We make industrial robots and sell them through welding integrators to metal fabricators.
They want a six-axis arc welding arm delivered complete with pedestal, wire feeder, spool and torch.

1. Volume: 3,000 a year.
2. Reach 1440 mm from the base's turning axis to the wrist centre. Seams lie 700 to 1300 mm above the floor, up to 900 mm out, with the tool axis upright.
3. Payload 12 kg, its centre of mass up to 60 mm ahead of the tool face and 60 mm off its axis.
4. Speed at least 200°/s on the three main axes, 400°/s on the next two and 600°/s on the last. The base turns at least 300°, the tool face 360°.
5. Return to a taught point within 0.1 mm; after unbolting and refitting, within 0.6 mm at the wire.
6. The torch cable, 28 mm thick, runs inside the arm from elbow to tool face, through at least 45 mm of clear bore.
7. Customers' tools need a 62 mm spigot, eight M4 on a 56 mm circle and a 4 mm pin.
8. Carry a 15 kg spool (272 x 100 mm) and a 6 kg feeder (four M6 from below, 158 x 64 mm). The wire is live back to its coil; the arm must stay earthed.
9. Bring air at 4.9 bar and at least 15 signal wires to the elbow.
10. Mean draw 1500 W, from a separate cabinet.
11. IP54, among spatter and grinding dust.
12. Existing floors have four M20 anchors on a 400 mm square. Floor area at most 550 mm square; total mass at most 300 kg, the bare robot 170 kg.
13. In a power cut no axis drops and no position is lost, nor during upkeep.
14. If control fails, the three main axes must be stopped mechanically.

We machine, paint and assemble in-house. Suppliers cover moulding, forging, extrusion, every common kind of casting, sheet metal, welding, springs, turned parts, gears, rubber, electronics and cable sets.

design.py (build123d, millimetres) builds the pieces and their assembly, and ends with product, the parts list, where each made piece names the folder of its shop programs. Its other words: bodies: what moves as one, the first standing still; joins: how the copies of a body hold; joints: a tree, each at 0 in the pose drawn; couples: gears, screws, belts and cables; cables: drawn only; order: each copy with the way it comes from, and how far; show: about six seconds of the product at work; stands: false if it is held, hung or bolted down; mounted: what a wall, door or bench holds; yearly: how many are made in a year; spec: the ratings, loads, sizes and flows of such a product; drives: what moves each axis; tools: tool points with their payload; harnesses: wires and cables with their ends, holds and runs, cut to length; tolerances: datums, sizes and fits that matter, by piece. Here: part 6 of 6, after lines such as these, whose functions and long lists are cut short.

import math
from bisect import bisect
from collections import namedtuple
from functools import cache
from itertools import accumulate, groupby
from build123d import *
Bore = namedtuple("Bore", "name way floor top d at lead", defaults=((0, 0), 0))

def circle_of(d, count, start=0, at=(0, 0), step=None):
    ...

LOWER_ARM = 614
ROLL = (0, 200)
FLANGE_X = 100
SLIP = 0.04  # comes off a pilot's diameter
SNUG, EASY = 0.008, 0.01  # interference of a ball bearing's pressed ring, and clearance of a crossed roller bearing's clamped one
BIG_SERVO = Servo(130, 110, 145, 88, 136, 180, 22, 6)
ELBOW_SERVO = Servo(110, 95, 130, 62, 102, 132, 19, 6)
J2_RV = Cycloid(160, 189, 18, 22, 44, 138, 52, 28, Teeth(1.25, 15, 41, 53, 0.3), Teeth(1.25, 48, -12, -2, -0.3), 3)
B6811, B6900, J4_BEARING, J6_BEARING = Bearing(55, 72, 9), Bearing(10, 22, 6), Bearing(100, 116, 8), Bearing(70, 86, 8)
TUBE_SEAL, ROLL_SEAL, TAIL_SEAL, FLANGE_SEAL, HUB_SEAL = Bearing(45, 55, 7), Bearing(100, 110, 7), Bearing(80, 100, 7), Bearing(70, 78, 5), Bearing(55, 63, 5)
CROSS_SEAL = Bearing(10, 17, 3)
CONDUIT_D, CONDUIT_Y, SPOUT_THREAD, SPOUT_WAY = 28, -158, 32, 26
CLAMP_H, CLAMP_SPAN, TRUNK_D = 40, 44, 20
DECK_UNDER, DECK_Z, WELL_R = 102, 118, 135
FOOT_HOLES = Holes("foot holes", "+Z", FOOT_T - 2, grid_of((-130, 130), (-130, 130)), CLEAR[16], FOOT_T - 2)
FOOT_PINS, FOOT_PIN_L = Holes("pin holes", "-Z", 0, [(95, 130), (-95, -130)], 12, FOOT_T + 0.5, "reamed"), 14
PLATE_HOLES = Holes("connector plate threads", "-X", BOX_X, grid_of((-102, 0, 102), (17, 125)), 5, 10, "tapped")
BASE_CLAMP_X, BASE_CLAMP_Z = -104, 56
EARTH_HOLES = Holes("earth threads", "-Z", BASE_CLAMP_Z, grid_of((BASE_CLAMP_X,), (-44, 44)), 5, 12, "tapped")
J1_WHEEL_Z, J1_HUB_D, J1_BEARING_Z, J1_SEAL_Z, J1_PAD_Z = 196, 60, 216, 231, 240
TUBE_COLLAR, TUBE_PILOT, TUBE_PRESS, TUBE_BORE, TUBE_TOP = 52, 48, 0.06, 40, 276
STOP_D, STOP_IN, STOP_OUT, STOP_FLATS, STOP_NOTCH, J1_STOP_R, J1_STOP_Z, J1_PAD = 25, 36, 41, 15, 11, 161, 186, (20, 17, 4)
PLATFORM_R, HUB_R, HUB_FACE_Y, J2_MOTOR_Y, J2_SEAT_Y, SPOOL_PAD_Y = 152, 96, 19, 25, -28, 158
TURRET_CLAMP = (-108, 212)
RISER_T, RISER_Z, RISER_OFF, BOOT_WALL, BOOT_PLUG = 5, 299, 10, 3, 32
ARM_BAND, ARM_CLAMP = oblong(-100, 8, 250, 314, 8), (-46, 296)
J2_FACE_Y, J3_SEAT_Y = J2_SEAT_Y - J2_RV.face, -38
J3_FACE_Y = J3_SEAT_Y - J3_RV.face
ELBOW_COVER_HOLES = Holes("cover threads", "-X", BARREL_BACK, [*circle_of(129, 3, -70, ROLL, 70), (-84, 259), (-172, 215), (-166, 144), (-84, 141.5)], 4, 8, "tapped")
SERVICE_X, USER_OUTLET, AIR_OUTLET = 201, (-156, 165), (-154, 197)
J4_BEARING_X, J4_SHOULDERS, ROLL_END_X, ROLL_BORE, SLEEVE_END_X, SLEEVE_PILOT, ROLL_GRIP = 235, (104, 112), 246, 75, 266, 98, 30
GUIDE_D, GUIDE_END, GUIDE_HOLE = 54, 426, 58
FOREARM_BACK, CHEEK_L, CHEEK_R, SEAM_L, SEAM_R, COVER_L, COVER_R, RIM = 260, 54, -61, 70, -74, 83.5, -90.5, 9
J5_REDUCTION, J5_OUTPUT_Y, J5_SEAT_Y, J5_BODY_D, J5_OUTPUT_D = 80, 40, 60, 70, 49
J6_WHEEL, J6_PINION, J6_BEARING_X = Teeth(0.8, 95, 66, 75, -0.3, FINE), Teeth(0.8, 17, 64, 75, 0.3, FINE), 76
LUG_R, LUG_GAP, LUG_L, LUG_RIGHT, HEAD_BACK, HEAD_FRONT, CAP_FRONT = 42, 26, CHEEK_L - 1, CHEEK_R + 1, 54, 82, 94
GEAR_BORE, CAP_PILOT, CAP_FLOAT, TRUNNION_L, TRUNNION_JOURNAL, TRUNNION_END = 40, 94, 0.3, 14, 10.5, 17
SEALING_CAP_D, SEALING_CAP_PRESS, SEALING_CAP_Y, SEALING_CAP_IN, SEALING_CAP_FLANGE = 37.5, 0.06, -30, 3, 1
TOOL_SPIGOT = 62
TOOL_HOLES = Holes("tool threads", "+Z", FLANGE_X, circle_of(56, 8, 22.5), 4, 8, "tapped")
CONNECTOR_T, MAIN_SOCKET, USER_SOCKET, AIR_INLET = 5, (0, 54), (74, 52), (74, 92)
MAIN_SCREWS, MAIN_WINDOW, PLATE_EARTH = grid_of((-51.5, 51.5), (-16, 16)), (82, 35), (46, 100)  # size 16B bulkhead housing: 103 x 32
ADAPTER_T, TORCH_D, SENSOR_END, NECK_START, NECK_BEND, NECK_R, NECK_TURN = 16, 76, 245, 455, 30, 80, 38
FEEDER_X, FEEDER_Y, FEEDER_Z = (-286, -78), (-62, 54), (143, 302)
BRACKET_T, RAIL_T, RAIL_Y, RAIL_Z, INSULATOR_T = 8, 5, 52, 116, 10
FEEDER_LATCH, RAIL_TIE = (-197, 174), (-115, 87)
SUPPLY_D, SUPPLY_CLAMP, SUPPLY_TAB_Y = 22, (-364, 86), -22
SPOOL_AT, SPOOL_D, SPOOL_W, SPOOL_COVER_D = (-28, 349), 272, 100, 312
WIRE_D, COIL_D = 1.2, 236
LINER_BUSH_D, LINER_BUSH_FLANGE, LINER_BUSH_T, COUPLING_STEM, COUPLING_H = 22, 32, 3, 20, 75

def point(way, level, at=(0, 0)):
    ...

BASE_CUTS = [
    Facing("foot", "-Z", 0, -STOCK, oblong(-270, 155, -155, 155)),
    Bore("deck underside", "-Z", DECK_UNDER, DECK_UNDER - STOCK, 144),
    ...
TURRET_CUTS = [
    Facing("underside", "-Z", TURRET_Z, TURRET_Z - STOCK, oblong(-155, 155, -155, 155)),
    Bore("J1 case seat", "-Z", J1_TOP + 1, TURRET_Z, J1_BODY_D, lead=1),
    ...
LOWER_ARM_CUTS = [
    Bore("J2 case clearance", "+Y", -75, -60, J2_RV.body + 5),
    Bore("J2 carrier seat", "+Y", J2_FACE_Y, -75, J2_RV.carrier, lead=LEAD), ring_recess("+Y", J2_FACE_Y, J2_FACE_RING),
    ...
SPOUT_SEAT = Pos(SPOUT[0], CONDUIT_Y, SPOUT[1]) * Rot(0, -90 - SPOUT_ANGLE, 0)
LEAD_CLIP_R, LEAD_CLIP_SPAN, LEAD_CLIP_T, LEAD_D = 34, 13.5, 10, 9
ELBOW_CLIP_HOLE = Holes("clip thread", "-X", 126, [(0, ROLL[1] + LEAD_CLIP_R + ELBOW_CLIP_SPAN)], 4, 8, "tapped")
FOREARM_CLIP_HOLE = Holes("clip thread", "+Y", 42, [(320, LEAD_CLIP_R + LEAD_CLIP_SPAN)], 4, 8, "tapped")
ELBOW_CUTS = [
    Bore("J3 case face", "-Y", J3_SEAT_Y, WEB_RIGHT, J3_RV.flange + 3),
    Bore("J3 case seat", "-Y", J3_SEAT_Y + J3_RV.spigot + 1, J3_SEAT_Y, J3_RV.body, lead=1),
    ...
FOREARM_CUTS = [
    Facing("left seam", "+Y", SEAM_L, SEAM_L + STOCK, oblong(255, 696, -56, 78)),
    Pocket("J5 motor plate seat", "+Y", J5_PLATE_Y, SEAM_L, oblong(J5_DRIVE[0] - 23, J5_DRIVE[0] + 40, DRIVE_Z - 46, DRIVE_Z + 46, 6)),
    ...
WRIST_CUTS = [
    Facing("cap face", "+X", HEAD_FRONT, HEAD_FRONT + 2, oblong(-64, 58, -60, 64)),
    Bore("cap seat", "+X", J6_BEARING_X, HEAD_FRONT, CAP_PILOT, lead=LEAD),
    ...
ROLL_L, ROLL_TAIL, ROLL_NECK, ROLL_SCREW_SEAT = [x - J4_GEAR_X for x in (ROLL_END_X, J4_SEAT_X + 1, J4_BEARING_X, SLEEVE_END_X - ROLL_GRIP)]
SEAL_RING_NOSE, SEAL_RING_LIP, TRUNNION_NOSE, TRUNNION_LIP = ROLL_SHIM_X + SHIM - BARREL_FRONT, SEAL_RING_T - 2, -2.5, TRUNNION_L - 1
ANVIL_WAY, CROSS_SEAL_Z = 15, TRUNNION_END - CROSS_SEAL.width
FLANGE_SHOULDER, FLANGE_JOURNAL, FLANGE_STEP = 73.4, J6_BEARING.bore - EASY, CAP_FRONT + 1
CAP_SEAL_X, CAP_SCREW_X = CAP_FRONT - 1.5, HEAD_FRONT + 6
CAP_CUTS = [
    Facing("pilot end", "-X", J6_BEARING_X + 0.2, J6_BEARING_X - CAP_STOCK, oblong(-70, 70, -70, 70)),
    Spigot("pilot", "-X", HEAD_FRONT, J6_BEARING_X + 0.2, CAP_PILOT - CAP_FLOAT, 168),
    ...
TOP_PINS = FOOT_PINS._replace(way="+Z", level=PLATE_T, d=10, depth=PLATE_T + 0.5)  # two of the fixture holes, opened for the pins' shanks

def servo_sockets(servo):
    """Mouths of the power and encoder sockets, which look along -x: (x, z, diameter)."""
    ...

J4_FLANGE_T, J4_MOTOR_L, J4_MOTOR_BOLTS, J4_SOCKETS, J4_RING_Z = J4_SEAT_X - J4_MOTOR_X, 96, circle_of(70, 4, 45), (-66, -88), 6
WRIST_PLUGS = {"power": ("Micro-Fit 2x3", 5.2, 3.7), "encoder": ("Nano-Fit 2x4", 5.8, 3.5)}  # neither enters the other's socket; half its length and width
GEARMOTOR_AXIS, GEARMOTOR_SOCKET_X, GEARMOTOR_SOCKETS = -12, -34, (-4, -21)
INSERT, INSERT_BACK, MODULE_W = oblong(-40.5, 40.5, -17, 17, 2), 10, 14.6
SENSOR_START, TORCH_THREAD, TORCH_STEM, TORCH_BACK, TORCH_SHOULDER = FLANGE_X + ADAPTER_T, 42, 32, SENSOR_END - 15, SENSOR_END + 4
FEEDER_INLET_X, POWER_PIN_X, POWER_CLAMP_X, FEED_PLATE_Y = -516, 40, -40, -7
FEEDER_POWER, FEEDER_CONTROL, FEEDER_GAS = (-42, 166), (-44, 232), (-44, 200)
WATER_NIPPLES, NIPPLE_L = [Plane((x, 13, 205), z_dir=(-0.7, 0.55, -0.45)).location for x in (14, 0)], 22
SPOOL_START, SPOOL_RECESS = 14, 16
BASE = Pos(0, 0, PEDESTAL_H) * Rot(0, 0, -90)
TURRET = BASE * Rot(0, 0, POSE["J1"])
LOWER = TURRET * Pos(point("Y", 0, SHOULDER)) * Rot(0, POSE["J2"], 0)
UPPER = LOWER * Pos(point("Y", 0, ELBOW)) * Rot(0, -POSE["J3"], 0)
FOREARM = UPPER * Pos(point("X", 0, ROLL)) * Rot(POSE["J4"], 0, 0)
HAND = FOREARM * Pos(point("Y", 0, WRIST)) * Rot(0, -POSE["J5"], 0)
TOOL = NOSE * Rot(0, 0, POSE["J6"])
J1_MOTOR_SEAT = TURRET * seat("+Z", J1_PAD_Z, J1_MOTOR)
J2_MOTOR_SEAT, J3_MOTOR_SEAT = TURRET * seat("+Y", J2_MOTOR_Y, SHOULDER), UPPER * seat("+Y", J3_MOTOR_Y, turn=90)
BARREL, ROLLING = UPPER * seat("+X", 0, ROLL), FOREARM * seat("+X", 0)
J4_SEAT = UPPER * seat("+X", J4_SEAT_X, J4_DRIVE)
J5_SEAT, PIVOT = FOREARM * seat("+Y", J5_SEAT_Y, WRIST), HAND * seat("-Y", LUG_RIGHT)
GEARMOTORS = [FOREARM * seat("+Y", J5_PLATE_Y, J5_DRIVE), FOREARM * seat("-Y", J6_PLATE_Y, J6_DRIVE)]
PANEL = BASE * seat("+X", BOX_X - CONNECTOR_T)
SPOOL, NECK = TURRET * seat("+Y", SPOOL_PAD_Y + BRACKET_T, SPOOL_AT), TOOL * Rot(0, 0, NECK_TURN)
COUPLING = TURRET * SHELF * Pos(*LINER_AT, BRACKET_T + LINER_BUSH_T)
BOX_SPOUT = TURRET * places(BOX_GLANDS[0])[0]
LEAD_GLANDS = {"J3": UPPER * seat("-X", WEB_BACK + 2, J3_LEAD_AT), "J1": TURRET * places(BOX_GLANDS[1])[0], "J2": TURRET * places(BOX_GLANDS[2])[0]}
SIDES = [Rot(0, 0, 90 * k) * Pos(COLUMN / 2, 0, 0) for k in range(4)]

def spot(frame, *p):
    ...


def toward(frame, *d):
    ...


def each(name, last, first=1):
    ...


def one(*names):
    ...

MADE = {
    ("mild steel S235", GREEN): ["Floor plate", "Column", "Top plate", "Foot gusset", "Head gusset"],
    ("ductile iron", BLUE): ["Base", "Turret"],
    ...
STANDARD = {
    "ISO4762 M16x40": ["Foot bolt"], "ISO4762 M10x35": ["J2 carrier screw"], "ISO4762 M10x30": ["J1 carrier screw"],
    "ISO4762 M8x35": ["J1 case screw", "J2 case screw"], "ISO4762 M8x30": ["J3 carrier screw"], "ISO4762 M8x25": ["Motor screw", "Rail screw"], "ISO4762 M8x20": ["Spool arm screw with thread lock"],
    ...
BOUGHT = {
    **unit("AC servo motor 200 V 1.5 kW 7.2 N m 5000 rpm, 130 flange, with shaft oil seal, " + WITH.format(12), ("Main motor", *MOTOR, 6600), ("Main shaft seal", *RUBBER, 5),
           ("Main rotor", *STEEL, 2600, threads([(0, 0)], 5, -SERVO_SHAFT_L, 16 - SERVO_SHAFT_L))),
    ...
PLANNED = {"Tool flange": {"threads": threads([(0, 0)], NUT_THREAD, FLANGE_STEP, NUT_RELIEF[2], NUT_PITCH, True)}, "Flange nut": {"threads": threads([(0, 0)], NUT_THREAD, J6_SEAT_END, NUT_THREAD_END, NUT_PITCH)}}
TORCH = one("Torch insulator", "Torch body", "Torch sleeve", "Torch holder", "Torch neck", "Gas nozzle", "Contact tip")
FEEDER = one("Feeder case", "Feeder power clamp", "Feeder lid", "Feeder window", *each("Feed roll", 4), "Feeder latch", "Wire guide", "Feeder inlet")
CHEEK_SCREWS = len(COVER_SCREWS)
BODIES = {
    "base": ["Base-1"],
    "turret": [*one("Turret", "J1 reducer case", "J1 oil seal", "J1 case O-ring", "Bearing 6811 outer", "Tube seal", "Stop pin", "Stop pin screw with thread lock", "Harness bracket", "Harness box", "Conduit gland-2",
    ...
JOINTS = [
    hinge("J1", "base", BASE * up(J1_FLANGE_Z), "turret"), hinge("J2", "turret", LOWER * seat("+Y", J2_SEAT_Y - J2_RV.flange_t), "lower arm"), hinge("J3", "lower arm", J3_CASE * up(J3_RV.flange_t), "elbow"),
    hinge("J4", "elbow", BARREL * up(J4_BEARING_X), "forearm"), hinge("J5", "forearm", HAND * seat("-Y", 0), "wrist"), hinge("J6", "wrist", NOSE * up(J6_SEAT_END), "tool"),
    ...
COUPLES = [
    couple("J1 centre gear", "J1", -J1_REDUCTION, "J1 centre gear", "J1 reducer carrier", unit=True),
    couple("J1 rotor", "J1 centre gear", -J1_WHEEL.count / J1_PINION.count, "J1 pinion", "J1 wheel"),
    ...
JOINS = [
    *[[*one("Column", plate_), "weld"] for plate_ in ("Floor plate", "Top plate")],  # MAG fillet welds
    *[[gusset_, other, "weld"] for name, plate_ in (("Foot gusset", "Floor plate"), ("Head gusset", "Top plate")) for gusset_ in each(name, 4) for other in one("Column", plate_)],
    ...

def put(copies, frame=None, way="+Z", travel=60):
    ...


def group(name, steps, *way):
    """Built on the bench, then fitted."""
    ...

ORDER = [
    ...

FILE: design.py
    put(each("Riser clamp screw", 2), TURRET, "-Y"), put(each("Conduit clamp", 2), TURRET, "-Y"), put(each("Clamp screw", 4), TURRET, "-Y"),
    *group("connector plate", [
        put("Connector plate"), put(["Main socket", "Main insert"], PANEL, "-Z"), put(each("Socket screw", 4), PANEL, "-Z"), put(["User socket", "Air union"], PANEL, "-Z"),
        put(each("Back nut", 2), PANEL),
        put("Bond lock washer", PANEL), put("Bond screw", PANEL)], PANEL, "-Z"),
    put(each("Connector plate screw", PLATE_HOLES), PANEL, "-Z"),
    *group("elbow cover", [put("Elbow cover"), put("Guide tube", BARREL)], BARREL, "-Z", 340), put(each("Elbow cover screw", ELBOW_COVER_HOLES), BARREL, "-Z"),
    put("Left cover", J5_SEAT), put(each("Cheek cover screw", CHEEK_SCREWS), J5_SEAT), put("Right cover", PIVOT), put(each("Cheek cover screw", 2 * CHEEK_SCREWS, CHEEK_SCREWS + 1), PIVOT),

    *group("pedestal", [put("Floor plate"), put("Column", BASE), put("Top plate", BASE),
                        *[put(f"{name} gusset-{k}", side, "+X", 130) for name in ("Foot", "Head") for k, side in enumerate(SIDES, 1)], put(["Round foot pin", "Diamond foot pin"], BASE)], BASE, "-Z"),
    *[{"put": [f"{name}-{k}"], "path": [[0, 0, 45], [250 * v for v in toward(BASE, 0, y, 0)]]} for name in ("Foot washer", "Foot bolt") for k, (_, y) in enumerate(FOOT_HOLES.points, 1)],
    put("Torch adapter", TOOL), put(each("Adapter screw", TOOL_HOLES), TOOL), put("Shock sensor", TOOL), put(each("Sensor screw", 4), TOOL, "+Z", 150), put(TORCH, TOOL),
    put("Feeder foot", UPPER, "-X", 130), put(each("Feeder foot screw with thread lock", 4), UPPER, "+Z", 30),
    *group("feeder", [put(FEEDER), put("Feeder insulator", UPPER, "-Z"), put("Feeder rail", UPPER, "-Z"), put(each("Feeder washer", 4), UPPER, "-Z"), put(each("Feeder screw", 4), UPPER, "-Z")], UPPER, "+Y", 140),
    put(each("Rail screw", 2), UPPER, "+Y"), put(each("Rail nut", 2), UPPER, "-Y", 30), put("Supply clamp", UPPER, "-Y"), put(each("Clamp screw", 6, 5), UPPER, "-Y"),
    *group("spool arm", [put("Spool arm"), put("Spool hub", SPOOL), put(each("Spool hub screw", 3), SPOOL, "-Z"),
                         put("Liner bush", COUPLING), put("Liner bush-2", COUPLING, "-Z", 20), put("Liner coupling", COUPLING), put("Coupling nut", COUPLING, "-Z", 20)], SPOOL),
    put(each("Spool arm screw with thread lock", 4), SPOOL), put("Spool cover", SPOOL, "+Z", 130), put(["Spool", "Wire coil"], SPOOL, "+Z", 130), put("Spool nut", SPOOL),
]


# ======== Wiring
def end(on, by, frame, at, out, **more):
    return {"on": one(on)[0], "by": by, "at": spot(frame, *at), "out": toward(frame, *out), **{word: toward(frame, *value) if word in ("row", "exit") else value for word, value in more.items()}}


def hold(frame, at, along, **how):
    return {**how, "at": spot(frame, *at), "along": toward(frame, *along)}


def via(frame, *points):
    return [spot(frame, *at) for at in points]


AHEAD, ASTERN, LEFT, UP = (1, 0, 0), (-1, 0, 0), (0, 1, 0), (0, 0, 1)
MOTOR_WIRES = {"J1": ("1.5 mm2", 8, 1), "J2": ("1.5 mm2", 8, 8), "J3": ("0.75 mm2", 5.5, 4), "J4": ("AWG22", 1.6, 11), "J5": ("AWG22", 1.4, 15), "J6": ("AWG22", 1.4, 18)}  # size, amps, the main socket's pin of phase U
BRAKE_PINS, BRAKE_0V_PINS, ENCODER_PINS = 21, 27, 33  # pins 1 to 3 and 8 to 10 are the 40 A contacts; the signal module begins at 27
USER_WIRES = 17
# Plug pairs behind the elbow cover part the wrist's leads and the user socket's from the arm's harness
INLINE = {"wrist power": ("Micro-Fit 2x6", (140, -80, 240), -1), "wrist encoders": ("Nano-Fit 2x7", (112, -76, 240), -1), "user plug": ("Nano-Fit 2x9", (110, -102, 158), 1)}


def inline(name, side, **more):
    plug, at, toward_arm = INLINE[name]
    return {"by": plug, "body": "elbow", "at": spot(UPPER, *at), "out": toward(UPPER, 0, side * toward_arm, 0), "row": toward(UPPER, *AHEAD), **more}


def base_plug(side, **more):
    """The plug pair that parts the connector plate's user socket from the arm's harness."""
    return {"by": INLINE["user plug"][0], "at": spot(BASE, -205, 36, 62), "out": toward(BASE, 0, -side, 0), "row": toward(BASE, *AHEAD), **more}


ENDS = {
    "main": end("Main socket", "heavy-duty 62", PANEL, (*MAIN_SOCKET, INSERT_BACK), UP, drawn="Main insert-1", amps=10, mm2=2.5),
    "socket earth": end("Main insert", "ferrule", PANEL, (MAIN_SOCKET[0] - 35, MAIN_SOCKET[1] - 10, INSERT_BACK), UP),
    **{name: end(f"Earth screw-{k}", "ring M5", BASE, (*at, BASE_CLAMP_Z), ASTERN, row=(0, 0, -1)) for k, (name, at) in enumerate(zip(("earth", "motor earth"), EARTH_HOLES.points), 1)},
    "earths": hold(BASE, (-168, 28, 56), LEFT, by="splice"),
    "jackets": hold(BASE, (-210, -20, 72), (0.4, -1, 0.15), by="strip"),  # from here the encoder cables' cores go on to the main socket
    "user in": base_plug(1, mates="Plate lead.user in"),
    "air in": end("Air union", "fitting", PANEL, (*AIR_INLET, 12), UP),
    "air out": end("Air union-2", "fitting", UPPER, (SERVICE_X - 12, *AIR_OUTLET), ASTERN),
    **{f"{axis} {use}": end(motor, plug, place, (x, 0, z), ASTERN, keyed=f"label {axis}", **more)
       for axis, motor, place, servo, more in (
           ("J1", "Main motor", J1_MOTOR_SEAT, BIG_SERVO, {}), ("J2", "Main motor-2", J2_MOTOR_SEAT, BIG_SERVO, {}), ("J3", "J3 motor", J3_MOTOR_SEAT, ELBOW_SERVO, {"exit": (0, -0.6, -0.8)}))
       for use, plug, (x, z, _) in zip(("power", "encoder"), ("M17 6", "M12 8"), servo_sockets(servo))},
    **{f"J4 {use}": end("J4 motor", plug, J4_SEAT, (-37, 0, z), ASTERN, row=LEFT) for (use, (plug, *_)), z in zip(WRIST_PLUGS.items(), J4_SOCKETS)},
    **{name: inline(name, 1, mates=("User lead." if name == "user plug" else "Wrist.") + name) for name in INLINE},
}
HOLDS = {
    "box": hold(BASE, (-205, -48, 76), (0, -1, 0)),
    "earth branch": hold(BASE, (-160, -14, 32), (1, 1, 0)),
    "base clamp": hold(BASE, (BASE_CLAMP_X, 0, BASE_CLAMP_Z - CLAMP_H / 2), AHEAD, by="Harness clamp-1"),
    "riser": hold(TURRET, (0, 0, RISER_Z), UP, by="Harness boot-1"),
    "box spout": hold(BOX_SPOUT, (0, 0, 18), UP, by="Conduit gland-2"),
    "turret clamp": hold(TURRET, (TURRET_CLAMP[0], CONDUIT_Y, TURRET_CLAMP[1]), AHEAD, by="Conduit clamp-1"),
    "arm clamp": hold(LOWER, (ARM_CLAMP[0], CONDUIT_Y, ARM_CLAMP[1]), UP, by="Conduit clamp-2"),
    "spout": hold(UPPER * SPOUT_SEAT, (0, 0, 18), (0, 0, -1), by="Conduit gland-1"),
    "elbow": hold(UPPER * SPOUT_SEAT, (0, 0, -42), (0, 0, -1)),
    **{f"{axis} gland": hold(place, (0, 0, 10), UP, by=f"Lead gland-{k}") for k, (axis, place) in enumerate(LEAD_GLANDS.items(), 1)},
}
J1_COIL = [(-62, 22, 30), (-40, 75, 20), (10, 108, 18), (75, 85, 18), (108, 10, 18), (85, -65, 18), (20, -92, 18), (-35, -62, 22), (-38, -22, 32), (-12, -2, 55)]
RUNS = [
    ["main", 56, "jackets", 29, "box"], ["socket earth", 65, "box"], ["user in", 82, "box"], ["air in", 153, "box"],
    ["earth branch", 85, "earth"], ["earth branch", 52, "earths", 65, "motor earth"],
    # This loop lets the connector plate swing out for upkeep
    {"via": ["box", 228, *via(BASE, (-203, -90, 82), (-188, -116, 54), (-175, -88, 24), (-173, -48, 26)), "earth branch"], "cover": "braid"},
    # J1 winds and twists this length, which lies loose in its braid: under 190 degrees a metre each way
    {"via": ["earth branch", 61, "base clamp", 900, *via(BASE, *J1_COIL, (0, 0, DECK_UNDER), (0, 0, TUBE_TOP - 25)), "riser"], "cover": "braid"},
    ["riser", 190, *via(TURRET, (-18, -3, 342), (-58, -6, 337), (-92, -6, 306)), "box spout"], ["riser", 165, *via(TURRET, (-20, 2, 348), (-70, 0, 356)), "J1 gland"], ["riser", 84, "J2 gland"],
    *[{"via": [name[:2] + " gland", length, *via(TURRET, *points), name], "cover": "sleeve"} for name, length, points in (
        ("J1 power", 190, [(-196, 36, 330)]), ("J1 encoder", 180, [(-190, 40, 356)]),
        ("J2 power", 185, [(-16, 20, 440), (-12, 72, 452)]), ("J2 encoder", 240, [(-18, 22, 450), (-14, 118, 458)]))],
    {"via": ["box spout", 345, *via(TURRET, (-215, -30, 288), (-246, -90, 252), (-212, -154, 218)), "turret clamp"], "cover": "conduit 21"},
    {"via": ["turret clamp", 730, *via(TURRET, (60, -165, 265), (165, -170, 450)), "arm clamp", 490, *via(LOWER, (-35, -165, 500), (15, -165, 630)), "spout"], "cover": "conduit 21"},
    ["spout", 61, "elbow"], ["elbow", 66, "air out"],
    ["elbow", 150, *via(UPPER, (143, -143, 177), (132, -118, 163), (132, -85, 159), (121, -68, 158)), "user plug"],
    ["elbow", 90, *via(UPPER, (138, -158, 190), (112, -155, 200)), "J4 power"], ["elbow", 110, *via(UPPER, (136, -164, 186), (95, -160, 192)), "J4 encoder"],
    {"via": ["elbow", 210, *via(UPPER, (148, -144, 178), (146, -118, 160), (148, -65, 157), (146, -39, 126)), "J3 gland"], "cover": "braid"},
    *[{"via": ["J3 gland", length, name], "cover": "sleeve"} for name, length in (("J3 power", 135), ("J3 encoder", 175))],
    ["elbow", 130, *via(UPPER, (147, -148, 205), (142, -120, 236)), "wrist power"], ["elbow", 140, *via(UPPER, (138, -148, 208), (118, -118, 237)), "wrist encoders"],
]
WRIST_ENDS = {
    **{name: inline(name, -1, mates="Arm." + name) for name in ("wrist power", "wrist encoders")},
    **{f"{axis} {use}": end(f"{axis} motor", plug, place, (GEARMOTOR_SOCKET_X, 26 * hand, z), ASTERN, row=UP, keyed=f"label {axis}")
       for axis, place, hand in zip(("J5", "J6"), GEARMOTORS, (-1, 1)) for (use, (plug, *_)), z in zip(WRIST_PLUGS.items(), GEARMOTOR_SOCKETS)},
}
WRIST_HOLDS = {
    "elbow clip": hold(UPPER, (ELBOW_CLIP_HOLE.level - LEAD_CLIP_T / 2, 0, ROLL[1] + LEAD_CLIP_R), AHEAD, by="Elbow clip-1"),
    "forearm clip": hold(FOREARM, (FOREARM_CLIP_HOLE.points[0][0], 0, LEAD_CLIP_R), AHEAD, by="Forearm clip-1"),
}
WRIST_RUNS = [
    ["wrist power", 105, *via(UPPER, (125, -42, 243), (100, -18, 240)), "elbow clip"], ["wrist encoders", 90, *via(UPPER, (98, -25, 233)), "elbow clip"],
    # J4 winds this length round the guide tube, in the smooth bore of the roll shaft
    {"via": ["elbow clip", 231, *via(UPPER, (170, 18, 227), (220, 25, 221)), "forearm clip"], "cover": "braid"},
    *[["forearm clip", length, *via(FOREARM, (349, y, 39)), name] for name, length, y in (("J5 power", 90, 29), ("J5 encoder", 76, 20), ("J6 power", 96, -32), ("J6 encoder", 84, -24))],
]
WIRES = [["PE", "socket earth.1", "earth.1", "2.5 mm2 green-yellow PTFE"], ["PE", "earths.1", "motor earth.1", "2.5 mm2 green-yellow PTFE"],
         *[["PE", "earths.1", f"user {side}.{USER_WIRES + 1}", "AWG24 green-yellow PTFE flex"] for side in ("in", "plug")],
         *[[f"USER{k}", f"user in.{k}", f"user plug.{k}", "AWG26 grey PTFE flex", 0.5] for k in range(1, USER_WIRES + 1)]]
CABLES, WRIST_WIRES, WRIST_CABLES = [{"kind": "PU hose black", "d": 8, "from": "air in", "to": "air out"}], [], []


def encoder_cores(axis):
    """Supply and data: two twisted pairs in one screen, which has a pin at each end."""
    return [("+5V", "red", 0.15), ("0V", "black", 0.15), (f"{axis}_DATA+", "blue", 0.02), (f"{axis}_DATA-", "white", 0.02), (f"{axis}_SCREEN", "grey", 0)]


def encoder_cable(axis, start, to):
    """The ends are (plug, first pin)."""
    return {"kind": "2x2x0.14 screened twisted pair torsion robot cable", "d": 4, "from": start[0], "to": to[0],
            "cores": [[net, str(start[1] + n), str(to[1] + n), colour, amps] for n, (net, colour, amps) in enumerate(encoder_cores(axis))]}


for k, (axis, (size, amps, first)) in enumerate(MOTOR_WIRES.items()):
    cores = [(f"{axis}_U", f"main.{first}", size + " red", amps), (f"{axis}_V", f"main.{first + 1}", size + " white", amps), (f"{axis}_W", f"main.{first + 2}", size + " black", amps),
             ("PE", "earths.1", size + " green-yellow", 0), (f"{axis}_BRAKE", f"main.{BRAKE_PINS + k}", "AWG24 orange", 0.8), ("BRAKE_0V", f"main.{BRAKE_0V_PINS + k}", "AWG24 brown", 0.8)]
    in_wrist = axis in ("J5", "J6")
    power, encoder = (("wrist power", 6 * (k - 4) + 1), ("wrist encoders", 7 * (k - 4) + 1)) if in_wrist else ((f"{axis} power", 1), (f"{axis} encoder", 1))
    WIRES += [[net, start, f"{power[0]}.{power[1] + n}", wire + " PTFE flex 600 V", load] for n, (net, start, wire, load) in enumerate(cores)]
    pins = [f"main.{ENCODER_PINS + 5 * k + n}" for n in range(5)]
    WIRES += [[net, pin, f"jackets.{5 * k + n}", f"0.14 mm2 {colour} PTFE flex", load] for n, (pin, (net, colour, load)) in enumerate(zip(pins, encoder_cores(axis)), 1)]
    CABLES += [encoder_cable(axis, ("jackets", 5 * k + 1), encoder)]
    if in_wrist:
        WRIST_WIRES += [[net, f"{power[0]}.{power[1] + n}", f"{axis} power.{n + 1}", wire + " PTFE flex 600 V", load] for n, (net, _, wire, load) in enumerate(cores)]
        WRIST_CABLES += [encoder_cable(axis, encoder, (f"{axis} encoder", 1))]


def user_wires(plug):
    return [*[[f"USER{k}", f"socket.{k}", f"{plug}.{k}", "AWG26 grey PTFE", 0.5] for k in range(1, USER_WIRES + 1)], ["PE", f"socket.{USER_WIRES + 1}", f"{plug}.{USER_WIRES + 1}", "AWG24 green-yellow PTFE"]]

HOSE = UPPER * Plane((-255, -35, -48), z_dir=(-0.3, 0.3, 0.9)).location  # mouth of the hose from the welding source
HARNESSES = [
    {"name": "Arm", "after": "Harness box-1", "ends": ENDS, "holds": HOLDS, "runs": RUNS, "wires": WIRES, "cables": CABLES},
    {"name": "Wrist", "after": "Elbow clip screw with thread lock-1", "ends": WRIST_ENDS, "holds": WRIST_HOLDS, "runs": WRIST_RUNS, "wires": WRIST_WIRES, "cables": WRIST_CABLES},
    {"name": "User lead", "after": "User socket-2",  # soldered to its socket on the bench
     "ends": {"socket": end("User socket-2", "solder", UPPER, (SERVICE_X - 9, *USER_OUTLET), ASTERN, pitch=0.7), "user plug": inline("user plug", -1, mates="Arm.user plug", fitted_in_place=True)},
     "runs": [["socket", 105, *via(UPPER, (160, -143, 158), (128, -134, 155)), "user plug"]],
     "wires": user_wires("user plug")},
    {"name": "Plate lead", "after": "Back nut-1",  # soldered to its socket on the bench
     "ends": {"socket": end("User socket", "solder", PANEL, (*USER_SOCKET, 9), UP, pitch=0.7), "user in": base_plug(-1, mates="Arm.user in")},
     "runs": [["socket", 72, "user in"]], "wires": user_wires("user in")},
    {"name": "Plate bond", "after": "Bond screw-1",
     "ends": {"socket": end("Main insert", "ferrule", PANEL, (MAIN_SOCKET[0] + 35, MAIN_SOCKET[1] + 10, INSERT_BACK), UP), "plate": end("Bond screw", "ring M4", PANEL, (*PLATE_EARTH, CONNECTOR_T), (0.25, -1, 0), row=UP)},
     "runs": [["socket", 45, "plate"]], "wires": [["PE", "socket.1", "plate.1", "1.5 mm2 green-yellow PTFE"]]},
    {"name": "Welding supply",
     "ends": {**{name: end("Feeder case", by, UPPER, (FEEDER_X[0] - 10, *at), ASTERN) for name, by, at in (("weld", "ferrule", FEEDER_POWER), ("control", "M17 7", FEEDER_CONTROL), ("gas", "fitting", FEEDER_GAS))},
              **{name: end("Feeder case", "fitting", UPPER * place, (0, 0, NIPPLE_L), UP) for name, place in zip(("flow", "return"), WATER_NIPPLES)},
              "source": {"by": "open", "body": "elbow", "at": spot(HOSE, 0, 0, -50), "out": toward(HOSE)}},  # the leads go on in the hanging hose, whose mouth is taken to follow the elbow
     "holds": {"clamp": hold(UPPER, point("Y", SUPPLY_TAB_Y - CLAMP_H / 2, SUPPLY_CLAMP), UP, by="Supply clamp-1"),  # bears the leads and the hose on them, and keeps their pull from the terminals
               "hose": hold(HOSE, (0, 0, 0), UP), "rail": hold(UPPER, point("Y", RAIL_Y + 8, RAIL_TIE), (-0.25, 0.1, -0.96), tie="Feeder rail-1")},
     "runs": [["weld", 116, "clamp"], ["control", 180, *via(UPPER, (-388, -46, 185)), "clamp"], ["gas", 170, *via(UPPER, (-362, -48, 170)), "clamp"], ["clamp", 185, *via(UPPER, (-330, -42, 28)), "hose"],
              *[[name, length, *via(UPPER, (-68, 58, 142)), "rail"] for name, length in (("flow", 165), ("return", 155))],
              ["rail", 700, *via(UPPER, (-175, 66, -65), (-248, 45, -148), (-319, 30, -181), (-412, 15, -145), (-392, -10, -70), (-305, -30, -8)), "hose"],
              ["hose", 51, "source"]],
     "wires": [["WELD", "source.1", "weld.1", "70 mm2 black silicone flex", 270]],  # for 180 degrees, as it lies in a closed hose; 350 A at 60 % duty heats it as 270 A does
     "cables": [{"kind": "7x0.75 robot cable", "d": 9, "from": "source", "to": "control",
                 "cores": [[net, str(pin + 1), str(pin), colour, amps] for pin, (net, colour, amps) in enumerate((
                     ("FEED+", "red", 5), ("FEED-", "black", 5), ("VALVE", "orange", 0.3), ("FEEDER_0V", "brown", 0.4), ("TACHO", "white", 0.02), ("SHOCK_A", "blue", 0.02), ("SHOCK_B", "violet", 0.02)), 1)]},
                *[{"kind": f"PU hose {colour}", "d": 8, "from": "source", "to": name} for name, colour in (("gas", "black"), ("flow", "green"), ("return", "green"))]]},
    {"name": "Shock sensor lead",  # lies in the jacket of the torch's cable
     "ends": {"feeder": end("Feeder case", "M8 3", UPPER, (POWER_PIN_X, *ROLL), AHEAD), "sensor": end("Shock sensor", "lead", TOOL, (16, 0, SENSOR_END - 50), (-0.2, 0, -1))},
     "runs": [["feeder", 805, *via(FOREARM, (GUIDE_END, 0, 7), (570, 0, 62)), *via(HAND, (HEAD_BACK, 0, 0)), "sensor"]],
     "cables": [{"kind": "2x0.25 torsion robot cable", "d": 4.2, "from": "feeder", "to": "sensor", "cores": [["SHOCK_A", "1", "1", "blue", 0.02], ["SHOCK_B", "3", "2", "violet", 0.02]]}]},
]


def lead(d, finish, *through):
    return {"d": d, "finish": finish, "through": [[body_, spot(frame, *at), toward(frame, *way)] for body_, frame, at, way in through]}


# The welding wire is pushed through these liners as in a Bowden cable: from the spool to the feeder, and from the feeder to the torch.
# The second is the bought torch's cable, which also carries its current, gas and water; both are only drawn, and their middle points only shape them
LINERS = [
    lead(11, "black plastic", ("turret", COUPLING, (0, 0, COUPLING_H), (0, 0, 1)), ("turret", TURRET, (22, 170, 830), (-0.15, 0, 1)), ("turret", TURRET, (-90, 180, 1035), (-1, -0.2, 0.75)),
         ("elbow", UPPER, (-1013, 125, -192), (-0.7, -0.25, 0.75)), ("elbow", UPPER, (-905, 50, 30), (0.8, -0.25, 0.6)), ("elbow", UPPER, (FEEDER_INLET_X, *ROLL), (1, 0, 0))),
    lead(CONDUIT_D, "black plastic", ("elbow", UPPER, (POWER_PIN_X, *ROLL), (1, 0, 0)), ("forearm", FOREARM, (GUIDE_END, 0, 7), (1, 0, 0.25)), ("forearm", FOREARM, (570, 0, 62), (1, 0, 0)),
         ("wrist", HAND, (HEAD_BACK, 0, 0), (1, 0, 0)), ("tool", TOOL, (0, 0, TORCH_BACK), (0, 0, 1))),
]
WIRE_LEAVES = Pos(SPOOL_AT[0], SPOOL_PAD_Y + BRACKET_T + SPOOL_START + SPOOL_W / 2, SPOOL_AT[1]) * Rot(0, 35, 0)  # the bare wire runs off the coil's back to the coupling
BARE_WIRE = lead(WIRE_D, "copper", ("turret", TURRET * WIRE_LEAVES, (-(COIL_D + WIRE_D) / 2, 0, 0), UP), ("turret", COUPLING, (0, 0, -COUPLING_STEM), (0.55, 0.2, 0.8)))
BLAST_SIDE = TOOL * Rot(0, 0, -52)  # the torch's own tube, which takes the air blast that clears its nozzle past its body
BLAST_TUBE = lead(5, "grey plastic", ("tool", BLAST_SIDE, (TORCH_D / 2, 0, 186), (0.7, 0, 1)), ("tool", BLAST_SIDE, (43, 0, 225), UP), ("tool", BLAST_SIDE, (34, 0, 338), (-0.4, 0, 1)))
# The welding source stands outside the product. Its protective hose hangs free from the feeder's leads to the floor; the points on the turret only shape it
SUPPLY_HOSE = lead(47, "black plastic", ("elbow", HOSE, (0, 0, 0), (0, 0, -1)), ("turret", TURRET, (228, -215, 720), (0, -0.3, -1)), ("turret", TURRET, (272, -225, 350), (0.1, 0, -1)), ("turret", TURRET, (445, -215, -110), (0, 0, -1)),
                   ("base", Location(), (-250, 330, 25), (1, 0.1, 0)), ("base", Location(), (150, 350, 25), (1, 0, 0)))

CASTINGS = {"Base": BASE_CUTS, "Turret": TURRET_CUTS, "Lower arm": LOWER_ARM_CUTS, "Elbow housing": ELBOW_CUTS, "Wrist body": WRIST_CUTS, "Wrist cap": CAP_CUTS,
            "Forearm": [cut._replace(d=J5_BODY_D) if cut.name == "J5 reducer seat" else cut for cut in FOREARM_CUTS]}
# Bores that carry a gear's or a joint's bearings are placed to these zones
ZONES = {"centre gear bearing seat": 0.06, "J1 case seat": 0.06, "J1 motor pilot": 0.08, "J2 case seat": 0.06, "J2 motor pilot": 0.08, "J3 case seat": 0.06, "J3 motor pilot": 0.06,
         "J4 bearing seat": 0.06, "J4 reducer seat": 0.08, "tail seal seat": 0.1, "pivot bearing seat": 0.05, "J5 reducer seat": 0.05, "layshaft bearing seat": 0.05, "bevel gear room": 0.05, "cap seat": 0.05,
         "carrier seat": 0.06, "J2 carrier seat": 0.1, "J3 carrier seat": 0.1, "bearing seat": 0.05}
# Seats and seal tracks of the turned pieces: diameter, z, band on the size as drawn
FITS = {"Roll shaft": [(J4_BEARING.bore - EASY, ROLL_NECK + 4, "js5")], "J6 pinion": [(B6900.bore + SNUG, 40, "js5")],
        "Tool flange": [(FLANGE_JOURNAL, J6_BEARING_X + 4, "js5"), (TOOL_SPIGOT - SLIP, FLANGE_X - 2, "js6")], "Flange nut": [(FLANGE_SEAL.bore, CAP_SEAL_X - 2, "h8")],
        "Trunnion": [(B6811.bore + SNUG, 5, "js5"), (B6900.outside - SNUG, 7, "JS5"), (GEAR_BORE - SLIP, TRUNNION_NOSE / 2, "js8"), (CROSS_SEAL.outside, CROSS_SEAL_Z + 1.5, "H8")],
        "Seal sleeve": [(ROLL_SEAL.bore, FOREARM_BACK - 6, "h8"), (J4_BEARING.bore, ROLL_END_X - 1, "H7"), (SLEEVE_PILOT - SLIP, SLEEVE_END_X - 3, "js6")],
        "Cable tube": [(TUBE_PILOT + TUBE_PRESS, DECK_UNDER + 7, "js6"), (TUBE_SEAL.bore, J1_SEAL_Z, "h8")], "Stop pin": [(STOP_D - SLIP, -5, "js7")],
        "Sealing cap": [(SEALING_CAP_D + SEALING_CAP_PRESS, -SEALING_CAP_IN / 2, "js7")], "Torch adapter": [(TOOL_SPIGOT, -2, "H7")]}
FOOT_PIN_FITS, TOP_PIN_FITS = ([{"at": [x + holes.d / 2, y, holes.depth / 2], "d": holes.d, "size": "H7", "position": 0.1} for x, y in holes.points] for holes in (FOOT_PINS, TOP_PINS))
TOLERANCES = {
    **{name: {"general": "ISO 2768-mK", "features": [{"at": [*point(cut.way, (cut.floor + cut.top) / 2, circle_of(cut.d, 1, 45, cut.at)[0])], "d": cut.d, "size": "H7", "ra": 1.6,
                                                      **({"position": ZONES[cut.name]} if cut.name in ZONES else {})}
                                                     for cut in cuts if isinstance(cut, Bore) and cut.lead]} for name, cuts in CASTINGS.items()},
    **{name: {"general": "ISO 2768-mK", "features": [{"at": [0, 0, z], "d": d, "size": band, "ra": 0.4 if band in ("js5", "JS5", "h8") else 1.6} for d, z, band in fits]} for name, fits in FITS.items()},
    "Top plate": {"general": "ISO 2768-mK", "features": TOP_PIN_FITS},
}
TOLERANCES["Base"]["features"] += FOOT_PIN_FITS
# The lower arm is measured from its J2 seat; the band on the J3 seat's face keeps the two axes parallel
TOLERANCES["Lower arm"]["datums"] = [[0, J2_FACE_Y, 40], [0, J2_FACE_Y + 2, J2_RV.carrier / 2]]
TOLERANCES["Lower arm"]["features"] += [{"at": [0, J3_FACE_Y, LOWER_ARM + 24], "place": 0.05}]

product = {
    "name": "Six-axis arc welding robot arm, 1440 mm reach",
    "yearly": 3000,
    "pieces": {**{name: {"folder": name.lower().replace(" ", "_"), "material": material, "finish": finish, **PLANNED.get(name, {})} for (material, finish), names in MADE.items() for name in names},
               **{name: {"bought": size} for size, names in STANDARD.items() for name in names}, **BOUGHT},
    "bodies": BODIES,
    "joins": JOINS,
    "joints": JOINTS,
    "couples": COUPLES,
    "drives": [  # no rating is above the gearing's own, or the motor's through it
        {"joint": "J1", "by": one("Main motor", "Main rotor"), "rated": 490, "peak": 1225, "speed": 260, "brake": True},
        {"joint": "J2", "by": one("Main motor-2", "Main rotor-2"), "rated": 740, "peak": 1960, "speed": 230, "brake": True},
        {"joint": "J3", "by": one("J3 motor", "J3 rotor"), "rated": 245, "peak": 612, "speed": 260, "brake": True},
        {"joint": "J4", "by": one("J4 motor", "J4 rotor"), "rated": 25, "peak": 55, "speed": 470, "brake": True},
        {"joint": "J5", "by": one("J5 motor", "J5 rotor"), "rated": 24, "peak": 51, "speed": 470, "brake": True},
        {"joint": "J6", "by": one("J6 motor", "J6 rotor"), "rated": 12, "peak": 25, "speed": 700, "brake": True, "with": "J5"}],
    "tools": [{"on": "Tool flange-1", "at": spot(TOOL, 0, 0, FLANGE_X), "payload_kg": 12}],
    # The controller stands in its own cabinet and feeds every rail through the main socket and the "Arm" and "Wrist" harnesses:
    #   motor power  3 x 200 V from one servo amplifier an axis: J1, J2 8 A (24 A peak) on 40 A contacts and 1.5 mm2, J3 5.5 A on 0.75 mm2, J4 1.6 A, J5, J6 1.4 A on AWG22
    #   brakes       24 V, 0.8 A each, from the six brake outputs on AWG24; they close by spring when the cabinet's stop circuit opens the motor contactors
    #   encoders     5 V, 0.15 A each; supply and serial data are two twisted pairs of 0.14 mm2 in one screen, which has its own pin in every plug
    #   user         17 signal wires of 0.5 A, their earth and one air line from the connector plate to the elbow
    #   earth        from the socket's first-make terminal to the base on 2.5 mm2 and to the connector plate; from a second screw in the base to each motor
    # The welding source feeds the "Welding supply" harness: weld current (350 A at 60 % duty), feed motor and gas valve (24 V), the shock sensor's stop contact, gas and water.
    "harnesses": HARNESSES,
    "cables": [*LINERS, SUPPLY_HOSE, BARE_WIRE, BLAST_TUBE],
    "order": ORDER,
    "show": [
        {"move": {"J1": 20, "J2": -35, "J3": 15, "J4": 32, "J5": 40, "J6": -110}, "seconds": 1.3},
        {"move": {"J1": 62, "J2": -6, "J3": -10, "J4": 70, "J5": 5, "J6": 110}, "seconds": 1.4},
        {"move": {"J1": 26, "J2": -12, "J3": -18, "J4": 20, "J5": 15, "J6": 20, "spool": 90}, "seconds": 2.4, "steady": True},
        {"move": {"J1": 0, "J2": 0, "J3": 0, "J4": 0, "J5": 0, "J6": 0, "spool": 135}, "seconds": 1.2}],
    "tolerances": TOLERANCES,
    "stands": False,
    "mounted": ["Floor plate-1"],
    "spec": {"grams": 150000 + 85000 + 32000,
             "flows": [{"of": "air", "bar": 4.9, "in": spot(PANEL, *AIR_INLET, -12), "out": spot(UPPER, SERVICE_X + 12, *AIR_OUTLET), "bore": 5}],  # the user air line, which has no valve in the arm
             "watts": 1500, "ip": 54},
}
